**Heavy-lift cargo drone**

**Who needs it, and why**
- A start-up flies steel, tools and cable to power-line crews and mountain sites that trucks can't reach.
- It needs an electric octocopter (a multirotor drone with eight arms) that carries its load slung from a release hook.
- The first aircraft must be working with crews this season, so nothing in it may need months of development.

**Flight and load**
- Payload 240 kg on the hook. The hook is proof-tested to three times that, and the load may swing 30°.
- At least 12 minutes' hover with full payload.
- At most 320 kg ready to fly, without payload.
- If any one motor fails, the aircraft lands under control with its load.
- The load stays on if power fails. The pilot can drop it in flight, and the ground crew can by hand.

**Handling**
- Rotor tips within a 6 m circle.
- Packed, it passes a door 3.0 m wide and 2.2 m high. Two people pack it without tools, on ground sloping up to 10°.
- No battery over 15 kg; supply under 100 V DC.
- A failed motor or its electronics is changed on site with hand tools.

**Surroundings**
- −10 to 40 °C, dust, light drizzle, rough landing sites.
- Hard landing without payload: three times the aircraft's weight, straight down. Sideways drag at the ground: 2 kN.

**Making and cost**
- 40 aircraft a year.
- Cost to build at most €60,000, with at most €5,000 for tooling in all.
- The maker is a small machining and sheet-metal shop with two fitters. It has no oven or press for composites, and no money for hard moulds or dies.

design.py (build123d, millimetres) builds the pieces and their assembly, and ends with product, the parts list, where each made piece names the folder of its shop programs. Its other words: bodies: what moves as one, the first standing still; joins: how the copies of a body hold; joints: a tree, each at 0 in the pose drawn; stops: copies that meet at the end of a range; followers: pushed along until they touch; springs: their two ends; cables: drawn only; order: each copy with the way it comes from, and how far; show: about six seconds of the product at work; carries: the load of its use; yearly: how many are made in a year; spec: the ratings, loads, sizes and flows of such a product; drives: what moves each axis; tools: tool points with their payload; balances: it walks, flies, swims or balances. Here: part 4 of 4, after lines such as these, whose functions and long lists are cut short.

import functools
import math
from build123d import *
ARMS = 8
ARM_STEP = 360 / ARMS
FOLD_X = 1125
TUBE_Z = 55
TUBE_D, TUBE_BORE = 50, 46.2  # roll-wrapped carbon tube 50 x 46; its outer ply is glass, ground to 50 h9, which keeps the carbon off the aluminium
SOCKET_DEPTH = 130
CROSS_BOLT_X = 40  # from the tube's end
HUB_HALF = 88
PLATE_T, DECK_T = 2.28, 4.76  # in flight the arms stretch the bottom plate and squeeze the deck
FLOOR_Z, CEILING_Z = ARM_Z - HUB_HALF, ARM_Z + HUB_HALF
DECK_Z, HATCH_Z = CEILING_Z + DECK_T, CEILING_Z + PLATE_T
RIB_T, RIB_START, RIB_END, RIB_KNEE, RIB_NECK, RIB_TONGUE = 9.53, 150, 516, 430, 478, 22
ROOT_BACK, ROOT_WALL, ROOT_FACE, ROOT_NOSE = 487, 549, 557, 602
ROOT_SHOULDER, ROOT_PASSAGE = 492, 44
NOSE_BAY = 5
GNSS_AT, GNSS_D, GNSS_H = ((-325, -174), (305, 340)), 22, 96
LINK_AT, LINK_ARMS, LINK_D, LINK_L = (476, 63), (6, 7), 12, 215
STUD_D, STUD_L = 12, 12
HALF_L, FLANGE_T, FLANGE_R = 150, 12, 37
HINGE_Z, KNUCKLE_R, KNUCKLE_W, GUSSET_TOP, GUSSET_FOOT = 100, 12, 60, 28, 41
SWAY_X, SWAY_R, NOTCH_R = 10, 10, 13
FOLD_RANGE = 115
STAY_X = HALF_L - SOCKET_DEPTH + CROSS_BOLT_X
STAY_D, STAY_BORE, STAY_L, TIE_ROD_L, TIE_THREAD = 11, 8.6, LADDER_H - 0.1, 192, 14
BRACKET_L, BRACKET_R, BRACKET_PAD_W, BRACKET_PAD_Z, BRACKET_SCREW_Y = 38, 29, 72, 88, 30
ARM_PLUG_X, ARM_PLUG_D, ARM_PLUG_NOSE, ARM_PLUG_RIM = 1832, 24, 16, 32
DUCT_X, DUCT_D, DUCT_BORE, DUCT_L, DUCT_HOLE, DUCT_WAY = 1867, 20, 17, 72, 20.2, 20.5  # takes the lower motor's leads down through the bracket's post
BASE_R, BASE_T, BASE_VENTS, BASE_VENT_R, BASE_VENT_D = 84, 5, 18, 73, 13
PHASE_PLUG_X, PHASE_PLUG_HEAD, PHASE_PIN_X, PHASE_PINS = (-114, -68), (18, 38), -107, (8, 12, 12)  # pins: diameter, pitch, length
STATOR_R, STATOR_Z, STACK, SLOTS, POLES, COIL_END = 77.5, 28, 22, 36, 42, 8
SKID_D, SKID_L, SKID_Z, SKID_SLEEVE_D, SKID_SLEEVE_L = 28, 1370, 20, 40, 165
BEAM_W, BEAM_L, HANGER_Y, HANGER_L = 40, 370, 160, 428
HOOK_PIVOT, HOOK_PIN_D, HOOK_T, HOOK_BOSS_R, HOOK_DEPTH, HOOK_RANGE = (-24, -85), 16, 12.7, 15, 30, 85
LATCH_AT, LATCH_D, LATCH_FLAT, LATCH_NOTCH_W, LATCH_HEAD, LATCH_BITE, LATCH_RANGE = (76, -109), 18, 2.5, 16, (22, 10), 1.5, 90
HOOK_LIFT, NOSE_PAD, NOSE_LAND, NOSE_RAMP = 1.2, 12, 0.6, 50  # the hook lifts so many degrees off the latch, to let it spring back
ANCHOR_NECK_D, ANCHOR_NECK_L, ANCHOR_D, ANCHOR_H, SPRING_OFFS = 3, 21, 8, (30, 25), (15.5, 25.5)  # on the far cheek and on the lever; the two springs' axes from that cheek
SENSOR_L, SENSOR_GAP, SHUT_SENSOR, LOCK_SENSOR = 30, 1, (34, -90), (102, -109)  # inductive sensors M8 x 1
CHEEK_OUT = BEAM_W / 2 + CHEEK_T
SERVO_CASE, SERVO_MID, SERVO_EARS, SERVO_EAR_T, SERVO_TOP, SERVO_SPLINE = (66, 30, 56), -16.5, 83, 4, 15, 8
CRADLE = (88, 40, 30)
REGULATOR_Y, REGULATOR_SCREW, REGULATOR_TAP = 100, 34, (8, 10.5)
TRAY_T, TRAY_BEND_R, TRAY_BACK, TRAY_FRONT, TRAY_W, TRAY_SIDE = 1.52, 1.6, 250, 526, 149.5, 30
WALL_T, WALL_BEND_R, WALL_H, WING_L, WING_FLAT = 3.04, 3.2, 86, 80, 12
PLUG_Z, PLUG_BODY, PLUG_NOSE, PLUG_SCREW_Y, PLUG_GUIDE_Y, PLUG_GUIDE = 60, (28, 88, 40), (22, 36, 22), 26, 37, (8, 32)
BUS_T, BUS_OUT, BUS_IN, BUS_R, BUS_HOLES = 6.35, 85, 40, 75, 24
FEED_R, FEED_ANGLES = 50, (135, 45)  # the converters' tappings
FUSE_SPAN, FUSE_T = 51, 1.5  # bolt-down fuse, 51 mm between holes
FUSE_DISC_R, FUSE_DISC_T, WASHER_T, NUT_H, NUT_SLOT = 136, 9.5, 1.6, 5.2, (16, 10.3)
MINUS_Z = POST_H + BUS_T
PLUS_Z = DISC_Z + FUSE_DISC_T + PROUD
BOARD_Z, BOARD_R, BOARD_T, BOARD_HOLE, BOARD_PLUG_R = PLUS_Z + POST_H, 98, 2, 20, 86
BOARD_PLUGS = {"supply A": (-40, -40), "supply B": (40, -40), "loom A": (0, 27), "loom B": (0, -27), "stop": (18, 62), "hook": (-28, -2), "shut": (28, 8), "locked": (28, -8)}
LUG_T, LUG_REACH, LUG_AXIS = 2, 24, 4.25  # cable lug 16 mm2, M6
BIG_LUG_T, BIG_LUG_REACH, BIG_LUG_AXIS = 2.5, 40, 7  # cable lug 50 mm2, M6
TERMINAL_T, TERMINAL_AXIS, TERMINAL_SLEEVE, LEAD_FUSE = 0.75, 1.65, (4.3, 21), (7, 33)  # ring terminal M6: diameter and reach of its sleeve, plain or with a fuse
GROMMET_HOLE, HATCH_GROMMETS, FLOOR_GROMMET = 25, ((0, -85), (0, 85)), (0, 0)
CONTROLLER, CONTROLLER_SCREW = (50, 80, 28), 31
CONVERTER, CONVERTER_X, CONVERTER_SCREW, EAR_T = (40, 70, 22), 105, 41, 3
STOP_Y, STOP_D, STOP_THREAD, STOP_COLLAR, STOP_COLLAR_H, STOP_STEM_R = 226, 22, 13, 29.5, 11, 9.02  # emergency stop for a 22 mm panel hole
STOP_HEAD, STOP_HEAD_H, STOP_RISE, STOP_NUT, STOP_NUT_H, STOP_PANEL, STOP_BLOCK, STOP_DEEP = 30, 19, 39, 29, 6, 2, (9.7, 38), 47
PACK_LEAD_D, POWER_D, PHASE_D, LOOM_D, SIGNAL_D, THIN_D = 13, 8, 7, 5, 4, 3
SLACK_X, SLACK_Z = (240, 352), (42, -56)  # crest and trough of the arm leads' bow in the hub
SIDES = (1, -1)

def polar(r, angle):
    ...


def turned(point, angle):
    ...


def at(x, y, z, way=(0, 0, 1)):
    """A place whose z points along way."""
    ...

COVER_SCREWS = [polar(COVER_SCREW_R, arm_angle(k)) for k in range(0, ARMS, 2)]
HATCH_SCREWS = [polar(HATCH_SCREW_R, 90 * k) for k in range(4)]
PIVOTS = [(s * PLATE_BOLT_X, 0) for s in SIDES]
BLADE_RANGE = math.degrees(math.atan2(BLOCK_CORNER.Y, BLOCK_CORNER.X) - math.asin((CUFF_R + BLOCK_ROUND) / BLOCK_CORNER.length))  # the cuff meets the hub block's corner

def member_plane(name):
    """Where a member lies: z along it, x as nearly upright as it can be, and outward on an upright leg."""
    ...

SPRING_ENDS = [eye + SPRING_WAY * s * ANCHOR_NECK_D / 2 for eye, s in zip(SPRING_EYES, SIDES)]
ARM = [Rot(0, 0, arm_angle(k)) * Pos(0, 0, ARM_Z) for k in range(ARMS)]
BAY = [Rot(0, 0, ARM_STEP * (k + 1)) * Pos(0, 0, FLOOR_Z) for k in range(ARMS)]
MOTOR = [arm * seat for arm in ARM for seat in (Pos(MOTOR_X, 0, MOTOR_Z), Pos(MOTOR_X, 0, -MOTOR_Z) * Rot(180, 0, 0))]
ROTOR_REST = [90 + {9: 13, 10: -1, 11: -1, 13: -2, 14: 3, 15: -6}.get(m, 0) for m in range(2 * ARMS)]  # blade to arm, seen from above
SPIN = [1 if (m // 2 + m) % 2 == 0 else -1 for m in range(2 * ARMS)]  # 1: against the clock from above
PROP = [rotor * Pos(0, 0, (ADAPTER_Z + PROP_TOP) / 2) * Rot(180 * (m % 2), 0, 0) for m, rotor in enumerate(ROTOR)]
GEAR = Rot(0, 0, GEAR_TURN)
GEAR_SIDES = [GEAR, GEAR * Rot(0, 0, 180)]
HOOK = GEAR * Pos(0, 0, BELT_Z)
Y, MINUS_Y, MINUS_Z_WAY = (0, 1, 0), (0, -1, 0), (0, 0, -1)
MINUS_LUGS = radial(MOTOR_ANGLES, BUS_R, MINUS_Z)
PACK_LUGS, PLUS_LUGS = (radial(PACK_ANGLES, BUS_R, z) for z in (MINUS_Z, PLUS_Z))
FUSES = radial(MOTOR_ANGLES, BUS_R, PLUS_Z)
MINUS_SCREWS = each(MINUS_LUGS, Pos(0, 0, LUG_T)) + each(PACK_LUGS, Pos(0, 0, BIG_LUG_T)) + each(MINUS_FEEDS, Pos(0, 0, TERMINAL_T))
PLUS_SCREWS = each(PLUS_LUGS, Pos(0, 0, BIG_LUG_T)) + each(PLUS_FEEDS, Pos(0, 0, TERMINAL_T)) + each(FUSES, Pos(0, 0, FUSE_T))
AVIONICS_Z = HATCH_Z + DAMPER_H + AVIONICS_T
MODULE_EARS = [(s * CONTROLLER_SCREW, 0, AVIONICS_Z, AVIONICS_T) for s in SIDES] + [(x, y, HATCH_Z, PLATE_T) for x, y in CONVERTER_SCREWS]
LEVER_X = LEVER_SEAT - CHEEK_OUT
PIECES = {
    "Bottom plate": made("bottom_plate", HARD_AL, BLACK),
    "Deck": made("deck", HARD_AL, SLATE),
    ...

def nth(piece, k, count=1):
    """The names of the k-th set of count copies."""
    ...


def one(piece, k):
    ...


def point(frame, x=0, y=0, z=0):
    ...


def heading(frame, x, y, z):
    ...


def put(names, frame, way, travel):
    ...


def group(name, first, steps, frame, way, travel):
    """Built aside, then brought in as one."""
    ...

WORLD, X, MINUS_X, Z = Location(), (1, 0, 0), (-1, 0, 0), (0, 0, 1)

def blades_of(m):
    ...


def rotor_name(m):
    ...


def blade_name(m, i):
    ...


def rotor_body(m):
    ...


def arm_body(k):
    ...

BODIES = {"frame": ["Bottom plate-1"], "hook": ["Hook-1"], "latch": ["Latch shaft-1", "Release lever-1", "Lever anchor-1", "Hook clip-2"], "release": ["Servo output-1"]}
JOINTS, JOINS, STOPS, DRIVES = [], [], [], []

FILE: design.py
for k, arm in enumerate(ARM):
    name, pins = f"arm {k + 1}", {f"release pin {k + 1}": ("Release pin", 0, -HINGE_Z), f"sway pin {k + 1}": ("Sway pin", SWAY_X, 0)}
    BODIES[name] = arm_body(k)
    for pin, (piece, x, z) in pins.items():
        BODIES[pin] = [one(piece, k)]
        JOINTS.append({"name": pin, "type": "slide", "on": "frame", "moves": pin, "at": point(arm, FOLD_X + x, 0, z), "axis": heading(arm, *Y),
                       "range": [0, 80], "comes_out": True})
    JOINTS.append({"name": f"fold {k + 1}", "type": "hinge", "on": "frame", "moves": name, "at": point(arm, FOLD_X, 0, HINGE_Z), "axis": heading(arm, *MINUS_Y),
                   "range": [0, FOLD_RANGE], "after": dict.fromkeys(pins, 80)})
    STOPS += [{"joint": f"fold {k + 1}", "at": end, "between": [one("Outer fold half", k), one("Inner fold half", k)]} for end in (0, FOLD_RANGE)]
    JOINS += [[bush, one("Outer fold half", k), "press"] for bush in nth("Hinge bush", k, 2)] + [[one("End plug", k), one("Motor mount", k), "press"]]
    JOINS.append([one("Hinge clip", k), one("Hinge pin", k), "snap"])
    JOINS.append([one("Arm strap", k), one("Inner tube", 2 * k), "clamp"])
    JOINS += [[guide, one(half, k), "press"] for guide, half in zip(nth("Lead guide", k, 2), ("Inner fold half", "Outer fold half"))]
    JOINS += [[dowel, one("Root block", k), "press"] for dowel in nth("Root dowel", k, 4)] + [[one("Socket bracket", k), one("Battery tray", k), "weld"]]
    for m in (2 * k, 2 * k + 1):
        BODIES[rotor_name(m)] = rotor_body(m)
        JOINTS.append({"name": rotor_name(m), "type": "hinge", "on": name, "moves": rotor_name(m), "at": point(MOTOR[m]), "axis": [0, 0, 1]})
        DRIVES.append({"joint": rotor_name(m), "by": [one("Stator", m), one("Magnet ring", m)], "rated": 27, "peak": 50, "speed": 2600 * 6, "brake": False})
        for i, (blade, pivot) in enumerate(zip(blades_of(m), PIVOTS)):
            BODIES[blade_name(m, i)] = [blade]
            JOINTS.append({"name": blade_name(m, i), "type": "hinge", "on": rotor_name(m), "moves": blade_name(m, i), "at": point(PROP[m], *pivot), "axis": [0, 0, 1],
                           "range": [round(-BLADE_RANGE, 1), round(BLADE_RANGE, 1)], "holds_by": [blade, one("Clamp plate", 2 * m + 1)]})
            STOPS += [{"joint": blade_name(m, i), "at": round(s * BLADE_RANGE, 1), "between": [blade, one("Hub block", m)]} for s in SIDES]
        inner, outer, liners = one("Inner tube", m), one("Outer tube", m), nth("Tube liner", m, 4)
        JOINS += [[liner_copy, owner, "glue"] for liner_copy, owner in zip(liners, (inner, inner, outer, outer))]
        JOINS += [[inner, one(p, k), "clamp"] for p in ("Root block", "Inner fold half")]
        JOINS += [[outer, one(p, k), "clamp"] for p in ("Outer fold half", "Spacer clamp", "Controller bracket", "Motor mount")]
        JOINS += [[one("Stator", m), one("Stator carrier", m), "glue"], [one("Magnet ring", m), one("Bell", m), "glue"]]
        JOINS += [[one("Phase plug", m), one("Stator carrier", m), "glue"], [one("Arm plug", m), outer, "glue"], [one("Lead duct", k), outer, "glue"]]
        JOINS += [[ring, one("Stator carrier", m), "press"] for ring in nth("Bearing outer ring", m, 2)]
        JOINS += [[ring, one("Motor shaft", m), "press"] for ring in nth("Bearing inner ring", m, 2)]

# The servo or a hand turns the latch against its springs, and the hook falls open under its load. Pushed up again, it latches by itself.
LATCH_HINGE = {"type": "hinge", "on": "frame", "at": point(HOOK, 0, *LATCH_AT), "axis": heading(HOOK, *MINUS_X), "range": [0, LATCH_RANGE]}
JOINTS += [{"name": name, "moves": name, **LATCH_HINGE} for name in ("release", "latch")]
JOINTS.append({"name": "hook", "type": "hinge", "on": "frame", "moves": "hook", "at": point(HOOK, 0, *HOOK_PIVOT), "axis": heading(HOOK, *MINUS_X),
               "range": [-HOOK_LIFT, HOOK_RANGE], "after": {"release": LATCH_RANGE}, "holds_by": ["Hook-1", "Latch shaft-1"]})
STOPS += [{"joint": "hook", "at": HOOK_RANGE, "between": ["Hook-1", "Stop pin-1"]}, {"joint": "hook", "at": -HOOK_LIFT, "between": ["Hook-1", "Stop pin-2"]}]
STOPS += [{"joint": "latch", "at": end, "between": ["Release lever-1", "Lever stop-1"]} for end in (0, LATCH_RANGE)]
DRIVES.append({"joint": "release", "by": ["Servo case-1", "Servo output-1"], "rated": 3.2, "peak": 9.6, "speed": 285, "brake": False})
SPRING_POINTS = [[point(HOOK, CHEEK_OUT + off, end.X, end.Y) for end in SPRING_ENDS] for off in SPRING_OFFS]

# The undercarriage is TIG-welded in a jig, with a bar through each row of collars, and coated before the skids go in.
PAD_OF = {"Raked leg-1": 5, "Raked leg-2": 0, "Raked leg-3": 1, "Raked leg-4": 4, "Upright leg-1": 6, "Upright leg-2": 7, "Upright leg-3": 2, "Upright leg-4": 3}
COLLAR_OF = {"Raked leg-1": 0, "Raked leg-2": 1, "Upright leg-1": 2, "Upright leg-2": 3, "Brace-1": 4,
             "Raked leg-4": 5, "Raked leg-3": 6, "Upright leg-4": 7, "Upright leg-3": 8, "Brace-2": 9}
WELDS = [(leg, one("Leg pad", k)) for leg, k in PAD_OF.items()] + [(leg, one("Foot collar", k)) for leg, k in COLLAR_OF.items()]
WELDS += [("Brace-1", "Upright leg-1"), ("Brace-2", "Upright leg-4")]
for s in (0, 1):
    rakes, uprights, far_leg = nth("Raked leg", s, 2), nth("Upright leg", s, 2), one("Raked leg", 3 - 2 * s)
    WELDS += [(one("Side bar", s), leg) for leg in uprights] + [(one(bar, s), leg) for bar in ("End bar", "Warning bar") for leg in (rakes[0], far_leg)]
    WELDS += [(one(bar, s), leg) for bar, *legs in zip(("Left corner bar", "Right corner bar"), rakes, uprights) for leg in legs]
    WELDS += [(bar, end) for bar in nth("Spine bar", s, 2) for end in (one("End bar", s), "Hook beam-1")]
    WELDS += [(one("Cross bar", s), end) for end in ("Hook beam-1", one("Side bar", s))]
    WELDS += [(one("Diagonal", s), one(bar, s)) for bar in ("End bar", "Warning bar")]
JOINS += [[a, b, "weld"] for a, b in WELDS] + [[sleeve, one("Skid", s), "press"] for s in (0, 1) for sleeve in nth("Skid sleeve", s, 2)]
JOINS += [[pin, cheek, "press"] for pin in nth("Stop pin", 0, 2) for cheek in nth("Hook cheek", 0, 2)]
JOINS += [[bush, cheek, "press"] for bush, cheek in zip(nth("Latch bush", 0, 2), nth("Hook cheek", 0, 2))]
JOINS += [["Hook clip-1", "Hook pin-1", "snap"], ["Hook clip-2", "Latch shaft-1", "snap"]]
JOINS += [[grommet, plate, "snap"] for grommet, plate in zip(nth("Grommet", 0, 3), ("Hatch-1", "Hatch-1", "Bottom plate-1"))]


def along(name, frame, sign=1):
    return frame, tuple(member_plane(name).z_dir * sign)


def side_truss(s):
    side, rakes, uprights, brace = GEAR_SIDES[s], nth("Raked leg", s, 2), nth("Upright leg", s, 2), one("Brace", s)
    steps = [put(uprights[0], side, MINUS_X, 40), put(uprights[1], side, X, 40), put(brace, *along("Brace", GEAR), 120)]
    for bar, leg in zip(("Left corner bar", "Right corner bar"), rakes):
        steps += [put(one(bar, s), *along(bar, side, -1), 40), put(leg, *along(bar, side, -1), 40)]
    steps += [put([one("Foot collar", COLLAR_OF[leg]) for leg in [*rakes, *uprights, brace]], WORLD, MINUS_Z_WAY, 40),
              put([one("Leg pad", PAD_OF[leg]) for leg in rakes + uprights], WORLD, Z, 20)]
    return group(f"side truss {s + 1}", one("Side bar", s), steps, side, MINUS_Y, 60)


def undercarriage_steps():
    steps = [{"put": ["Hook beam-1"]}]
    for s, side in enumerate(GEAR_SIDES):
        steps += [put(one("Cross bar", s), side, MINUS_Y, 20), put(nth("Spine bar", s, 2), side, MINUS_X, 20), put(one("End bar", s), side, MINUS_X, 40)]
    low_bars = [step for s in (0, 1) for step in group(f"low bar {s + 1}", one("Warning bar", s), [put(one("Diagonal", s), WORLD, Z, 20)], WORLD, MINUS_Z_WAY, 40)]
    steps += [*side_truss(0), *low_bars, *side_truss(1), put(nth("Skid", 0, 2), GEAR, X, SKID_L)]
    return steps + [put(nth("Skid bolt", 0, 2), GEAR, MINUS_Y, 50), put(nth("Skid nut", 0, 2), GEAR, Y, 15),
                    put(["Skid sleeve-1", "Skid sleeve-3"], GEAR, X, SKID_SLEEVE_L), put(["Skid sleeve-2", "Skid sleeve-4"], GEAR, MINUS_X, SKID_SLEEVE_L)]


def hook_steps():
    near, far = (lambda names, travel: put(names, GEAR, MINUS_X, travel)), (lambda names, travel: put(names, GEAR, X, travel))
    fittings = [far("Latch bush-2", 12), far("Hook sensor-1", 25), far("Sensor nut-1", 15), near("Hook sensor-2", 12), near("Sensor nut-2", 28), far(["Lever stop-1", "Cheek anchor-1"], 12)]
    return [*group("near cheek", "Hook cheek-1", [near("Latch bush-1", 12)], GEAR, MINUS_X, 20), near(nth("Cheek bolt", 0, 2), 70), near("Hook pin-1", 65),
            far("Hook spacer-2", 60), far("Hook-1", 45), far("Hook spacer-1", 30), *group("far cheek", "Hook cheek-2", fittings, GEAR, X, 40), far(nth("Cheek nut", 0, 2), 20),
            near(nth("Stop pin", 0, 2), 60), near("Latch shaft-1", 75), far("Release lever-1", 15),
            *[put(clip, HOOK * at(0, 0, 0, X), MINUS_Y, 25) for clip in nth("Hook clip", 0, 2)], far("Lever anchor-1", 10), put(nth("Latch spring", 0, 2), GEAR, Y, 15), near("Servo cradle-1", 25),
            near(["Servo case-1", "Servo output-1"], 35), near(nth("Servo screw", 0, 4), 45),
            put("Hook regulator-1", WORLD, Z, 20), put(nth("Regulator screw", 0, 2), WORLD, Z, 15)]


def floor_steps():
    steps = [from_above("Grommet-3"), put(nth("Link antenna", 0, 2), WORLD, MINUS_Z_WAY, 15), put(nth("Antenna nut", 1, 2), WORLD, Z, 15),
             put(nth("Insulating post", 0, 4), WORLD, Z, 20), put(nth("Post nut", 0, 4), WORLD, MINUS_Z_WAY, 20)]
    for k, bay in enumerate(BAY):
        socket = [put(one("Socket bracket", k), bay, MINUS_X, WING_L + 5), put(one("Battery socket", k), bay, MINUS_X, 40), put(nth("Socket screw", k, 2), bay, X, 12)]
        steps += group(f"tray {k + 1}", one("Battery tray", k), socket, WORLD, Z, 20)
    return group("floor", "Bottom plate-1", steps + [put(nth("Tray rivet", 0, 2 * ARMS), WORLD, Z, 10)], WORLD, Z, 250)


def lined_tube(piece, m, first_liner):
    arm, liners = ARM[m // 2], nth("Tube liner", 2 * m + first_liner, 2)
    steps = [put(liners[0], arm, MINUS_X, SOCKET_DEPTH), put(liners[1], arm, X, SOCKET_DEPTH + 20)]
    return group(f"{piece.lower()} {m + 1}", one(piece, m), steps, arm, X, SOCKET_DEPTH + 5)


def bolt_half(arm, h, side):
    return [put(one("Lead guide", h), arm, (MINUS_X, X)[side == MINUS_Y], 25), put(one("Stay", h), arm, Y, 30), put(one("Tie rod", h), arm, Z, TIE_ROD_L), put(one("Tie nut", 2 * h), arm, Z, 15),
            put(one("Tie nut", 2 * h + 1), arm, MINUS_Z_WAY, 15), put(nth("Lug screw", h, 2), arm, side, 25)]


def cross_bolts(name, k, count):
    return [put(nth(f"{name} {piece}", k, count), ARM[k], way, travel) for piece, way, travel in (("bolt", Y, 75), ("washer", MINUS_Y, 14), ("nut", MINUS_Y, 12))]


def inner_arm_steps(k):
    arm = ARM[k]
    steps = [from_above(nth("Root dowel", 2 * k, 2)), from_below(nth("Root dowel", 2 * k + 1, 2)), put(nth("Panel insert", k, 2), arm, X, 12),
             *lined_tube("Inner tube", 2 * k, 0), *lined_tube("Inner tube", 2 * k + 1, 0), *cross_bolts("Root", k, 2),
             put(one("Rib", k), arm, Y, 30), put(nth("Root clamp screw", k, 2), arm, Y, 35), put(one("Arm strap", k), arm, X, 190), put(one("Inner fold half", k), arm, X, SOCKET_DEPTH + 5), *bolt_half(arm, 2 * k, MINUS_Y)]
    screwed_down = [from_below(name, 60) for piece in ("Pad washer", "Pad screw") for name in nth(piece, k, 4)]
    return group(f"inner arm {k + 1}", one("Root block", k), steps, WORLD, Z, 200) + screwed_down


def from_above(names, travel=20):
    return put(names, WORLD, Z, travel)


def from_below(names, travel=20):
    return put(names, WORLD, MINUS_Z_WAY, travel)


def bus_steps():
    screws, each_fuse = nth("Bus screw", 0, len(MINUS_SCREWS + PLUS_SCREWS)), lambda piece: nth(piece, 0, len(FUSES))
    fuses = [from_above("Bus ring-2"), from_above(each_fuse("Stud nut")), from_below(each_fuse("Stud washer")), from_below(each_fuse("Fuse stud"), 30),
             from_above(each_fuse("Fuse")), from_above(nth("Plus lug", 0, len(PLUS_LUGS)) + nth("Converter fuse", 0, 2)), from_above(each_fuse("Fuse lug")),
             from_above(screws[len(MINUS_SCREWS):]), from_above(each_fuse("Fuse nut"))]
    return [from_above("Bus ring-1", 150), from_above(nth("Insulating post", 1, 4)), from_above(nth("Minus lug", 0, len(MINUS_LUGS)) + nth("Pack lug", 0, ARMS) + nth("Converter terminal", 0, 2)),
            from_above(screws[:len(MINUS_SCREWS)]), *group("fuse board", "Fuse disc-1", fuses, WORLD, Z, 110),
            from_above(nth("Insulating post", 2, 4)), from_above("Signal board-1", 70), from_above(nth("Board screw", 0, 4))]


def deck_steps():
    steps = [from_above(nth("Satellite antenna", 0, 2)), from_below(nth("Antenna nut", 0, 2)), from_above(["Stop switch-1", "Stop button-1"], 25),
             from_below("Stop nut-1"), from_below("Stop contacts-1")]
    return [*group("deck", "Deck-1", steps, WORLD, Z, 60), from_above(nth("Deck screw", 0, 4 * ARMS) + nth("Ring screw", 0, ARMS) + nth("Rib screw", 0, 2 * ARMS), 25)]


def hatch_steps():
    screws, nuts = (nth(piece, 0, len(MODULE_EARS)) for piece in ("Avionics screw", "Avionics nut"))
    avionics = [from_above("Flight controller-1"), from_above(screws[:2]), from_below(nuts[:2])]
    steps = [from_above(nth("Grommet", 0, 2)), from_above(nth("Damper", 0, 4)), from_below(nth("Damper nut", 0, 4)), *group("avionics", "Avionics tray-1", avionics, WORLD, Z, 20),
             from_above(nth("Damper nut", 1, 4)), from_above(nth("Converter", 0, 2)), from_above(screws[2:]), from_below(nuts[2:])]
    return [*group("hatch", "Hatch-1", steps, WORLD, Z, 30), from_above(nth("Hatch screw", 0, len(HATCH_SCREWS)))]


def motor_steps(m):
    """The motor is finished on the bench, where its shaft leads the magnets over the stator, and is then bolted on from its base."""
    up, down = (lambda names, travel: put(names, MOTOR[m], Z, travel)), (lambda names, travel: put(names, MOTOR[m], MINUS_Z_WAY, travel))
    low, high = ([one("Bearing outer ring", 2 * m + i), one("Bearing inner ring", 2 * m + i)] for i in (0, 1))
    bell = [down(one("Magnet ring", m), 50), down(one("Motor shaft", m), 80), up(nth("Bell screw", m, 4), 25)]
    motor = [up(one("Stator", m), 55), put(one("Phase plug", m), MOTOR[m], MINUS_X, 25), up(high, 25), down(one("Bearing spacer", m), 60), down(low, 25),
             *group(f"bell {m + 1}", one("Bell", m), bell, MOTOR[m], Z, 80), down(one("Shaft washer", m), 15), down(one("Shaft screw", m), 25)]
    screws = [{"put": nth("Motor screw", m, 4)[i::2], "path": [[70 * v for v in heading(MOTOR[m], *way)] for way in (MINUS_Z_WAY, side)]} for i, side in enumerate((MINUS_Y, Y))]
    return [up(one("Motor plate", m), 15), up(nth("Motor plate screw", m, 4), 20), *group(f"motor {m + 1}", one("Stator carrier", m), motor, MOTOR[m], Z, 20),
            *screws, up(one("Motor controller", m), 30), up(nth("Controller screw", m, 2), 15)]

def propeller_steps(m):
    up, down = (lambda names, travel: put(names, MOTOR[m], Z, travel)), (lambda names, travel: put(names, MOTOR[m], MINUS_Z_WAY, travel))
    steps = [up(one("Hub block", m), 15), up(blades_of(m), 15), up(one("Clamp plate", 2 * m + 1), 15), up(nth("Plate bolt", m, 2), 40),
             down(nth("Plate washer", m, 2), 14), down(nth("Plate nut", m, 2), 12)]
    return [*group(f"propeller {m + 1}", one("Clamp plate", 2 * m), steps, MOTOR[m], Z, 30), up(nth("Propeller screw", m, 4), 40)]


def outer_arm_steps(k):
    arm = ARM[k]
    steps = [put(one("Hinge bush", 2 * k), arm, Y, 15), put(one("Hinge bush", 2 * k + 1), arm, MINUS_Y, 15), *lined_tube("Outer tube", 2 * k, 1), *lined_tube("Outer tube", 2 * k + 1, 1),
             *bolt_half(arm, 2 * k + 1, Y), put(one("Spacer clamp", k), arm, X, 350), put(one("Controller bracket", k), arm, X, 180), put(nth("Clamp screw", k, 2) + nth("Bracket screw", k, 2), arm, Y, 30),
             put(one("Motor mount", k), arm, X, SOCKET_DEPTH + 5), put(nth("Mount screw", k, 2), arm, Y, 25), put(one("End plug", k), arm, X, 20),
             put(one("Lead duct", k), arm, Z, 130), put(one("Arm plug", 2 * k), arm, Z, 15), put(one("Arm plug", 2 * k + 1), arm, MINUS_Z_WAY, 15),
             put(one("Cowl", k), arm, X, 130), put(one("Cowl screw", 2 * k), arm, Y, 65), put(one("Cowl screw", 2 * k + 1), arm, MINUS_Y, 65)]
    steps += motor_steps(2 * k + 1) + motor_steps(2 * k) + cross_bolts("Mount", k, 1)
    return [*group(f"outer arm {k + 1}", one("Outer fold half", k), steps, arm, X, 40), put(one("Hinge pin", k), arm, Y, 70),
            put(one("Hinge clip", k), arm * at(0, 0, 0, MINUS_Y), MINUS_Y, 25), put([one("Release pin", k), one("Sway pin", k)], arm, Y, 70)]


# The leads are laid in the hub before the deck goes on, and drawn through each arm before its two plugs are glued in; the order leaves them out
ORDER = [*undercarriage_steps(), *hook_steps(), *floor_steps(), put("Centre ring-1", WORLD, Z, 100), put(nth("Hanger", 0, 2), WORLD, Z, HANGER_L),
         put(nth("Hanger nut", 0, 2), WORLD, MINUS_Z_WAY, 20), put(nth("Hanger nut", 1, 2), WORLD, Z, 25)]
for k in range(ARMS):
    ORDER += inner_arm_steps(k)
ORDER += [from_below(screw, 60) for screw in nth("Ring screw", 1, ARMS) + nth("Rib screw", 1, 2 * ARMS)]
ORDER += [*bus_steps(), from_above("Centre ring-2"), *deck_steps(), *hatch_steps(),
          from_above("Cover-1", 70), from_above(nth("Cover screw", 0, len(COVER_SCREWS)), 12)]
for k, bay in enumerate(BAY):
    strip = [put("Nose strip-1", bay, X, 20), put(nth("Strip screw", 0, 2), bay, MINUS_X, 12)]
    ORDER += [put(one("Battery pack", k), bay, X, 320), put(one("Pack lock screw", k), WORLD, MINUS_Z_WAY, 20)]
    ORDER += group("nose panel", one("Side panel", k), strip, bay, X, 80) if k == NOSE_BAY else [put(one("Side panel", k), bay, X, 80)]
    ORDER += [put(one("Panel screw", 2 * k + i), ARM[(k + i) % ARMS], X, 12) for i in (0, 1)]
for k in range(ARMS):
    ORDER += outer_arm_steps(k)
for m in range(2 * ARMS):
    ORDER += propeller_steps(m)

# Supply rails
#   66.6 V (54 to 76): eight 18S packs in parallel, each through its own switch, its socket and two 50 mm2 leads to the copper bus rings;
#     160 A a pack in loaded hover, 440 A at full thrust.
#   12 V, 8 A, twice: an isolated converter each, with its own tapping and 5 A fuse on the bus rings.
#   5 V, 2 A, twice: a fuse and a regulator on the signal board for each converter, and a loom for each to the flight controller. No supply leaves for the arms.
#   7.4 V, 8 A: the hook regulator, fed by both converters, each through a 5 A fuse and a core of its own.
# Loads and inputs
#   16 motors, 0.191 N m an ampere: a sensorless controller each (160 A, 280 A peak), fed by a 150 A fuse, two 16 mm2 leads and the arm plug; 16 mm2 tails in the phase plug.
#     A rotor takes 25 N m (130 A) at 1,900 rpm in loaded hover, and 45 N m (235 A) at 2,600 rpm for 58 kg of thrust; that speed holds down to 60 V.
#     The controller's two-core lead (pulse, ground) comes from the signal board through a resistor of its own, so that a fault in it costs one motor.
#     The motors have no brake and no encoder.
#   Packs: a four-core lead each to the signal board. Two CAN buses take voltage, current, charge and temperature to the flight controller, which warns and lands;
#     the run line holds the pack's switch shut.
#   Stop button: the master switch. It opens all eight run lines, and the bus goes dead for folding, loading and changing packs; two-core lead to the signal board.
#     In flight the flight controller bridges it twice over, and the motors are stopped by radio.
#   Hook servo: pulse and both 12 V from the signal board through the floor to the hook regulator, and on by a three-core lead.
#   Hook sensors (hook up, latch home): a three-core lead each to the signal board.
#   Flight controller (inertial sensors, barometer, receivers): two looms to the signal board, either of which flies it, and a coaxial lead to each of the four antennas.
# The six leads of an arm run in one braided sleeve through the upper tube, close under the hinge. Folding draws 85 mm of them from a bow in the hub, which takes them back.
# The other leads in the hub are tied to the ribs; sleeves, ties and signal plugs aren't drawn
PLUS_LEAD, MINUS_LEAD, THIN_LEAD = "red rubber", "black rubber", "grey rubber"


def route(frame, *stations, body="frame"):
    """Stations (x, y, z) or (x, y, z, way) of a cable; where no way is given it runs from the station before to the one after."""
    spots_on = [Vector(s[:3]) for s in stations]
    ways = [s[3] if len(s) > 3 else (spots_on[i + 1] - spots_on[i]).normalized() + (spots_on[i] - spots_on[i - 1]).normalized() for i, s in enumerate(stations)]
    return [[body, point(frame, *spot), heading(frame, *way)] for spot, way in zip(spots_on, ways)]


def cable(d, finish, *parts):
    return {"d": d, "finish": finish, "through": [station for part in parts for station in part]}


def outward(r, angle, z):
    return *polar(r, angle), z, (*polar(1, angle), 0)


def motor_cables(m):
    k, lower = divmod(m, 2)
    up, body, leads = SIDES[lower], f"arm {k + 1}", []
    lug_angle, plug_angle, board_top = -lower * 360 / BUS_HOLES, -lower * ARM_STEP / 2, BOARD_Z + BOARD_T - HUB_HALF
    plus = [outward(BUS_R + FUSE_SPAN + LUG_REACH, lug_angle, PLUS_Z + FUSE_T + LUG_AXIS - HUB_HALF)]
    minus = [outward(r, lug_angle, MINUS_Z + LUG_AXIS - HUB_HALF) for r in (BUS_R + LUG_REACH, FUSE_DISC_R - 10)]
    pulse = [(*polar(BOARD_PLUG_R, plug_angle), board_top, Z), outward(BOARD_PLUG_R + 20, plug_angle, board_top + 20)]
    plug_z, duct_z, bend = BRACKET_PAD_Z - 2, TUBE_Z - TUBE_D / 2, 26
    # Each lead: size, colour, its start, and its lane (y, z) past the root bolt; the bundle turns a quarter on its way to the tie rods.
    for d, finish, start, (y, z) in ((POWER_D, PLUS_LEAD, plus, (4.5 * up, 10)), (POWER_D, MINUS_LEAD, minus, (4.5 * up, -10)), (SIGNAL_D, THIN_LEAD, pulse, (0, 17 * up))):
        lane = lambda x, turn: (x, turned((y, z), turn)[0], TUBE_Z + turned((y, z), turn)[1] + 6.5 * turn / 90, X)
        bow = [(x, y or -22, level + z, X) for x, level in zip(SLACK_X, SLACK_Z)] + [(ROOT_BACK - 12, y or -7, TUBE_Z + z, X)]
        inner = [*start, *bow, lane(ROOT_SHOULDER + CROSS_BOLT_X, 0), lane((ROOT_NOSE + FOLD_X) / 2, 45), lane(FOLD_X - STAY_X, 90), lane(FOLD_X - FLANGE_T, 90)]
        outer = [lane(FOLD_X + FLANGE_T, 90), lane(FOLD_X + STAY_X, 90)]
        ahead, side = (0, -0.42 * z) if d == POWER_D else (6.2, 0)
        x, plug_x = DUCT_X + ahead, ARM_PLUG_X + ahead
        if d == SIGNAL_D:
            outer.append((x - 22 if lower else plug_x - 22, -15 * up, TUBE_Z + 3, X))
        else:
            outer += [(ARM_PLUG_X - bend, side, plug_z - bend - 9 * lower, X)] + [(x - bend, side, duct_z + bend, X)] * lower
        outer += [(x, side, s * duct_z, MINUS_Z_WAY) for s in SIDES] * lower + [(plug_x, side, up * plug_z, (0, 0, up))]
        leads.append(cable(d, finish, route(ARM[k], *inner), route(ARM[k], *outer, body=body)))
    for s in (-1, 0, 1):
        phase = [(PHASE_PLUG_X[1] - 4.5, 11 * s, z, Z) for z in (BASE_T + 2, STATOR_Z - COIL_END + 0.5)]
        leads.append(cable(PHASE_D, MINUS_LEAD, route(MOTOR[m], *phase, body=body)))
    return leads


def pack_cables(k):
    back, angle, board = TRAY_BACK - WALL_T - PLUG_BODY[0], 360 / BUS_HOLES - ARM_STEP / 2, BOARD_Z + BOARD_T
    power = [cable(PACK_LEAD_D, finish, route(BAY[k], *[outward(r, angle, z + BIG_LUG_AXIS) for r in (BUS_R + BIG_LUG_REACH, FUSE_DISC_R - 10)], (back, -12, PLUG_Z + 11 * s, X)))
             for finish, z, s in ((PLUS_LEAD, PLUS_Z, 1), (MINUS_LEAD, MINUS_Z, -1))]
    data = route(BAY[k], (*polar(BOARD_PLUG_R, -ARM_STEP / 4), board, Z), outward(BOARD_PLUG_R + 18, -ARM_STEP / 4, board + 18), (back, -34, PLUG_Z + 11, X))
    return [*power, cable(SIGNAL_D, THIN_LEAD, data)]


def hub_cables():
    """z from the hub's floor."""
    hub, deck, board, down = Pos(0, 0, FLOOR_Z), HATCH_Z - FLOOR_Z, BOARD_Z + BOARD_T, MINUS_Z_WAY
    (_, south), (_, north) = HATCH_GROMMETS
    stud_tip, terminal = DECK_Z - FLOOR_Z - STUD_L, DECK_Z - FLOOR_Z - STOP_DEEP + 8
    plug = lambda name: (*BOARD_PLUGS[name], board, Z)
    socket_z, under_deck, leads = AVIONICS_Z - FLOOR_Z + CONTROLLER[2] / 2, deck - 13, []
    for s, supply, angle in zip((-1, 1), ("supply A", "supply B"), FEED_ANGLES):
        for finish, z, (_, reach), lane in ((PLUS_LEAD, PLUS_Z, LEAD_FUSE, 1), (MINUS_LEAD, MINUS_Z, TERMINAL_SLEEVE, -1)):
            lug = (*polar(FEED_R - reach, angle), z + TERMINAL_AXIS, (*polar(-1, angle), 0))
            x, y = s * (4 - 2 * lane), 3 + 2.5 * lane
            leads.append(cable(THIN_D, finish, route(hub, lug, (x, y, z + 24, Z), (x, y, board + 4, Z), (s * 7, 45, deck - 24 - 2.5 * lane), (s * 6, north + 2 * lane, deck, Z),
                                                     (s * 26, north + 2 * lane, deck + 20), (s * (CONVERTER_X - 9 + 2 * lane), 58, deck + 14),
                                                     (s * (CONVERTER_X - 9 + 2 * lane), CONVERTER[1] / 2, deck + 12, MINUS_Y))))
        leads.append(cable(SIGNAL_D, THIN_LEAD, route(hub, plug(supply), (s * 25.5, -59.5, deck - 31), (s * 6, south, deck - 6, Z), (s * 6, south, deck, Z), (s * 28, south, deck + 20), (s * (CONVERTER_X - 19), -66, deck + 14),
                                                      (s * (CONVERTER_X - 9), -CONVERTER[1] / 2, deck + 12, Y))))
    for s, loom in zip(SIDES, ("loom A", "loom B")):
        leads.append(cable(LOOM_D, THIN_LEAD, route(hub, plug(loom), (0, s * 54, deck - 29, (0, s, 0)), (0, s * (north - 3), deck, Z), (0, s * (north - 24), socket_z, (0, -s, 0)),
                                                    (0, s * CONTROLLER[1] / 2, socket_z, (0, -s, 0)))))
    leads.append(cable(SIGNAL_D, THIN_LEAD, route(hub, plug("stop"), (BOARD_PLUGS["stop"][0], 82, deck - 34, Y), (0, STOP_Y - STOP_BLOCK[1] / 2, terminal, Y))))

    def to_receiver(x, y, s):
        """Up through a grommet and into the flight controller's end on the side s."""
        return route(hub, (x, y, deck, Z), (3 * x, s * 66, socket_z + 4, (0, -s, 0)), (4 * x, s * CONTROLLER[1] / 2, socket_z + 4, (0, -s, 0)))

    for (x, y), grommet, s in zip(GNSS_AT, ((-2, south - 5), (2, north + 5)), (-1, 1)):
        way = (Vector(*grommet) - Vector(x, y)).normalized()
        level = [(x + 9 * way.X, y + 9 * way.Y, stud_tip - 9, way), (x + 90 * way.X, y + 90 * way.Y, under_deck, way),
                 (grommet[0] - 13 * way.X, grommet[1] - 13 * way.Y, under_deck, way)]
        leads.append(cable(THIN_D, MINUS_LEAD, route(hub, (x, y, stud_tip, down), *level), to_receiver(*grommet, s)))
    for k, grommet in zip(LINK_ARMS, ((2, south - 5), (5, south + 5.5))):
        up_the_rib = route(ARM[k] * Pos(0, 0, -HUB_HALF), (*LINK_AT, STUD_L - PLATE_T, Z), (*LINK_AT, under_deck - 30, Z), (LINK_AT[0] - 30, LINK_AT[1], under_deck, MINUS_X),
                           (RIB_START, 36, under_deck, MINUS_X))
        leads.append(cable(THIN_D, MINUS_LEAD, up_the_rib, route(hub, (grommet[0] + 12, grommet[1], under_deck + 1, MINUS_X)), to_receiver(*grommet, -1)))

    def to_hook(name, x, y):
        """From a plug in an arch to (x, y) in the board's hole, and down through the floor."""
        way = Vector(x, y) - Vector(*BOARD_PLUGS[name])
        return route(hub, plug(name), (x - way.X / 2, y - way.Y / 2, board + way.length / 2, way), (x, y, board, down), (0.8 * x, 0.8 * y, 20, down), (0.8 * x, 0.8 * y, -20, down))

    top, beside, (shut_y, shut_z), (lock_y, lock_z) = BEAM_W / 2 + 20, CHEEK_OUT + 24, SHUT_SENSOR, LOCK_SENSOR
    leads.append(cable(SIGNAL_D, MINUS_LEAD, to_hook("hook", -3, -5), route(HOOK, (-4, 14, 120, (0, 1, -4)), (0, REGULATOR_Y - 28, top, Y))))
    shut_tail, lock_tail = HOOK_T / 2 + SENSOR_GAP + SENSOR_L, LEVER_X - SENSOR_GAP - SENSOR_L
    leads.append(cable(THIN_D, MINUS_LEAD, to_hook("shut", 3, -6.5), route(HOOK, (beside, shut_y, top, down), (beside, shut_y, shut_z + beside - shut_tail, down), (shut_tail, shut_y, shut_z, MINUS_X))))
    leads.append(cable(THIN_D, MINUS_LEAD, to_hook("locked", 7, -4), route(HOOK, (beside, shut_y + 6, top, down), (beside, lock_y - 22, -16, (0, 1, -2)), (CHEEK_OUT, lock_y, -38, MINUS_X),
                                                                           (lock_tail - 12, lock_y, -70, down), (lock_tail - 12, lock_y, lock_z + 12, down), (lock_tail, lock_y, lock_z, X))))
    x, y, end = -CHEEK_OUT - CRADLE[2] - SERVO_CASE[2] + SERVO_TOP, LATCH_AT[0], LATCH_AT[1] - SERVO_MID - SERVO_CASE[0] / 2
    leads.append(cable(THIN_D, MINUS_LEAD, route(HOOK, (-18, REGULATOR_Y - 18, top, MINUS_X), (x, y - 26, -30, down), (x, y - 26, end, down), (x, y - 13, end - 13, Y), (x, y, end, Z))))
    return leads


CABLES = [lead for m in range(2 * ARMS) for lead in motor_cables(m)] + [lead for k in range(ARMS) for lead in pack_cables(k)] + hub_cables()

PINS_OUT = {f"{pin} pin {k + 1}": 80 for k in range(ARMS) for pin in ("release", "sway")}
FOLDS = [f"fold {k + 1}" for k in range(ARMS)]
BLADES_BACK = {blade_name(m, i): -s * hand * 80 for m, hand in enumerate(SPIN) for i, s in enumerate(SIDES)}


def rotors_at(angle):
    """Every rotor turned its own way, counted from where its blades lie along the arm."""
    return {rotor_name(m): hand * angle - ROTOR_REST[m] for m, hand in enumerate(SPIN)}


product = {
    "name": "Heavy-lift coaxial octocopter",
    "yearly": 40,
    "pieces": PIECES,
    "bodies": BODIES,
    "joins": JOINS,
    "joints": JOINTS,
    "stops": STOPS,
    "followers": [{"joint": "latch", "between": ["Latch shaft-1", "Servo output-1"], "toward": -1}],
    "springs": [{"copy": one("Latch spring", i), "from": ["frame", a], "to": ["latch", b]} for i, (a, b) in enumerate(SPRING_POINTS)],
    "drives": DRIVES,
    "tools": [{"on": "Hook-1", "at": point(HOOK, 0, 0, HOOK_PIVOT[1]), "payload_kg": 240}],
    "balances": True,  # it flies
    "cables": CABLES,
    "order": ORDER,
    "show": [{"move": rotors_at(1080), "seconds": 2, "steady": True},
             {"move": {**rotors_at(1260), "release": LATCH_RANGE}, "seconds": 0.4, "steady": True},
             {"move": {**rotors_at(1440), "hook": HOOK_RANGE}, "seconds": 0.4, "steady": True},
             {"move": rotors_at(1710), "seconds": 0.7},
             {"move": {**BLADES_BACK, **PINS_OUT}, "seconds": 0.7},
             {"move": dict.fromkeys(FOLDS, FOLD_RANGE), "seconds": 1.4},
             {"move": dict.fromkeys(FOLDS, 0), "seconds": 1.1}],
    "carries": [{"on": ["Hook-1"], "newtons": 2350}],
    "spec": {"grams": 265000, "volts": 66.6, "watts": 80000, "loads": [{"on": "Hook-1", "newtons": 7060, "way": [0, 0, -1]}]},  # proof load, three times the rating
}
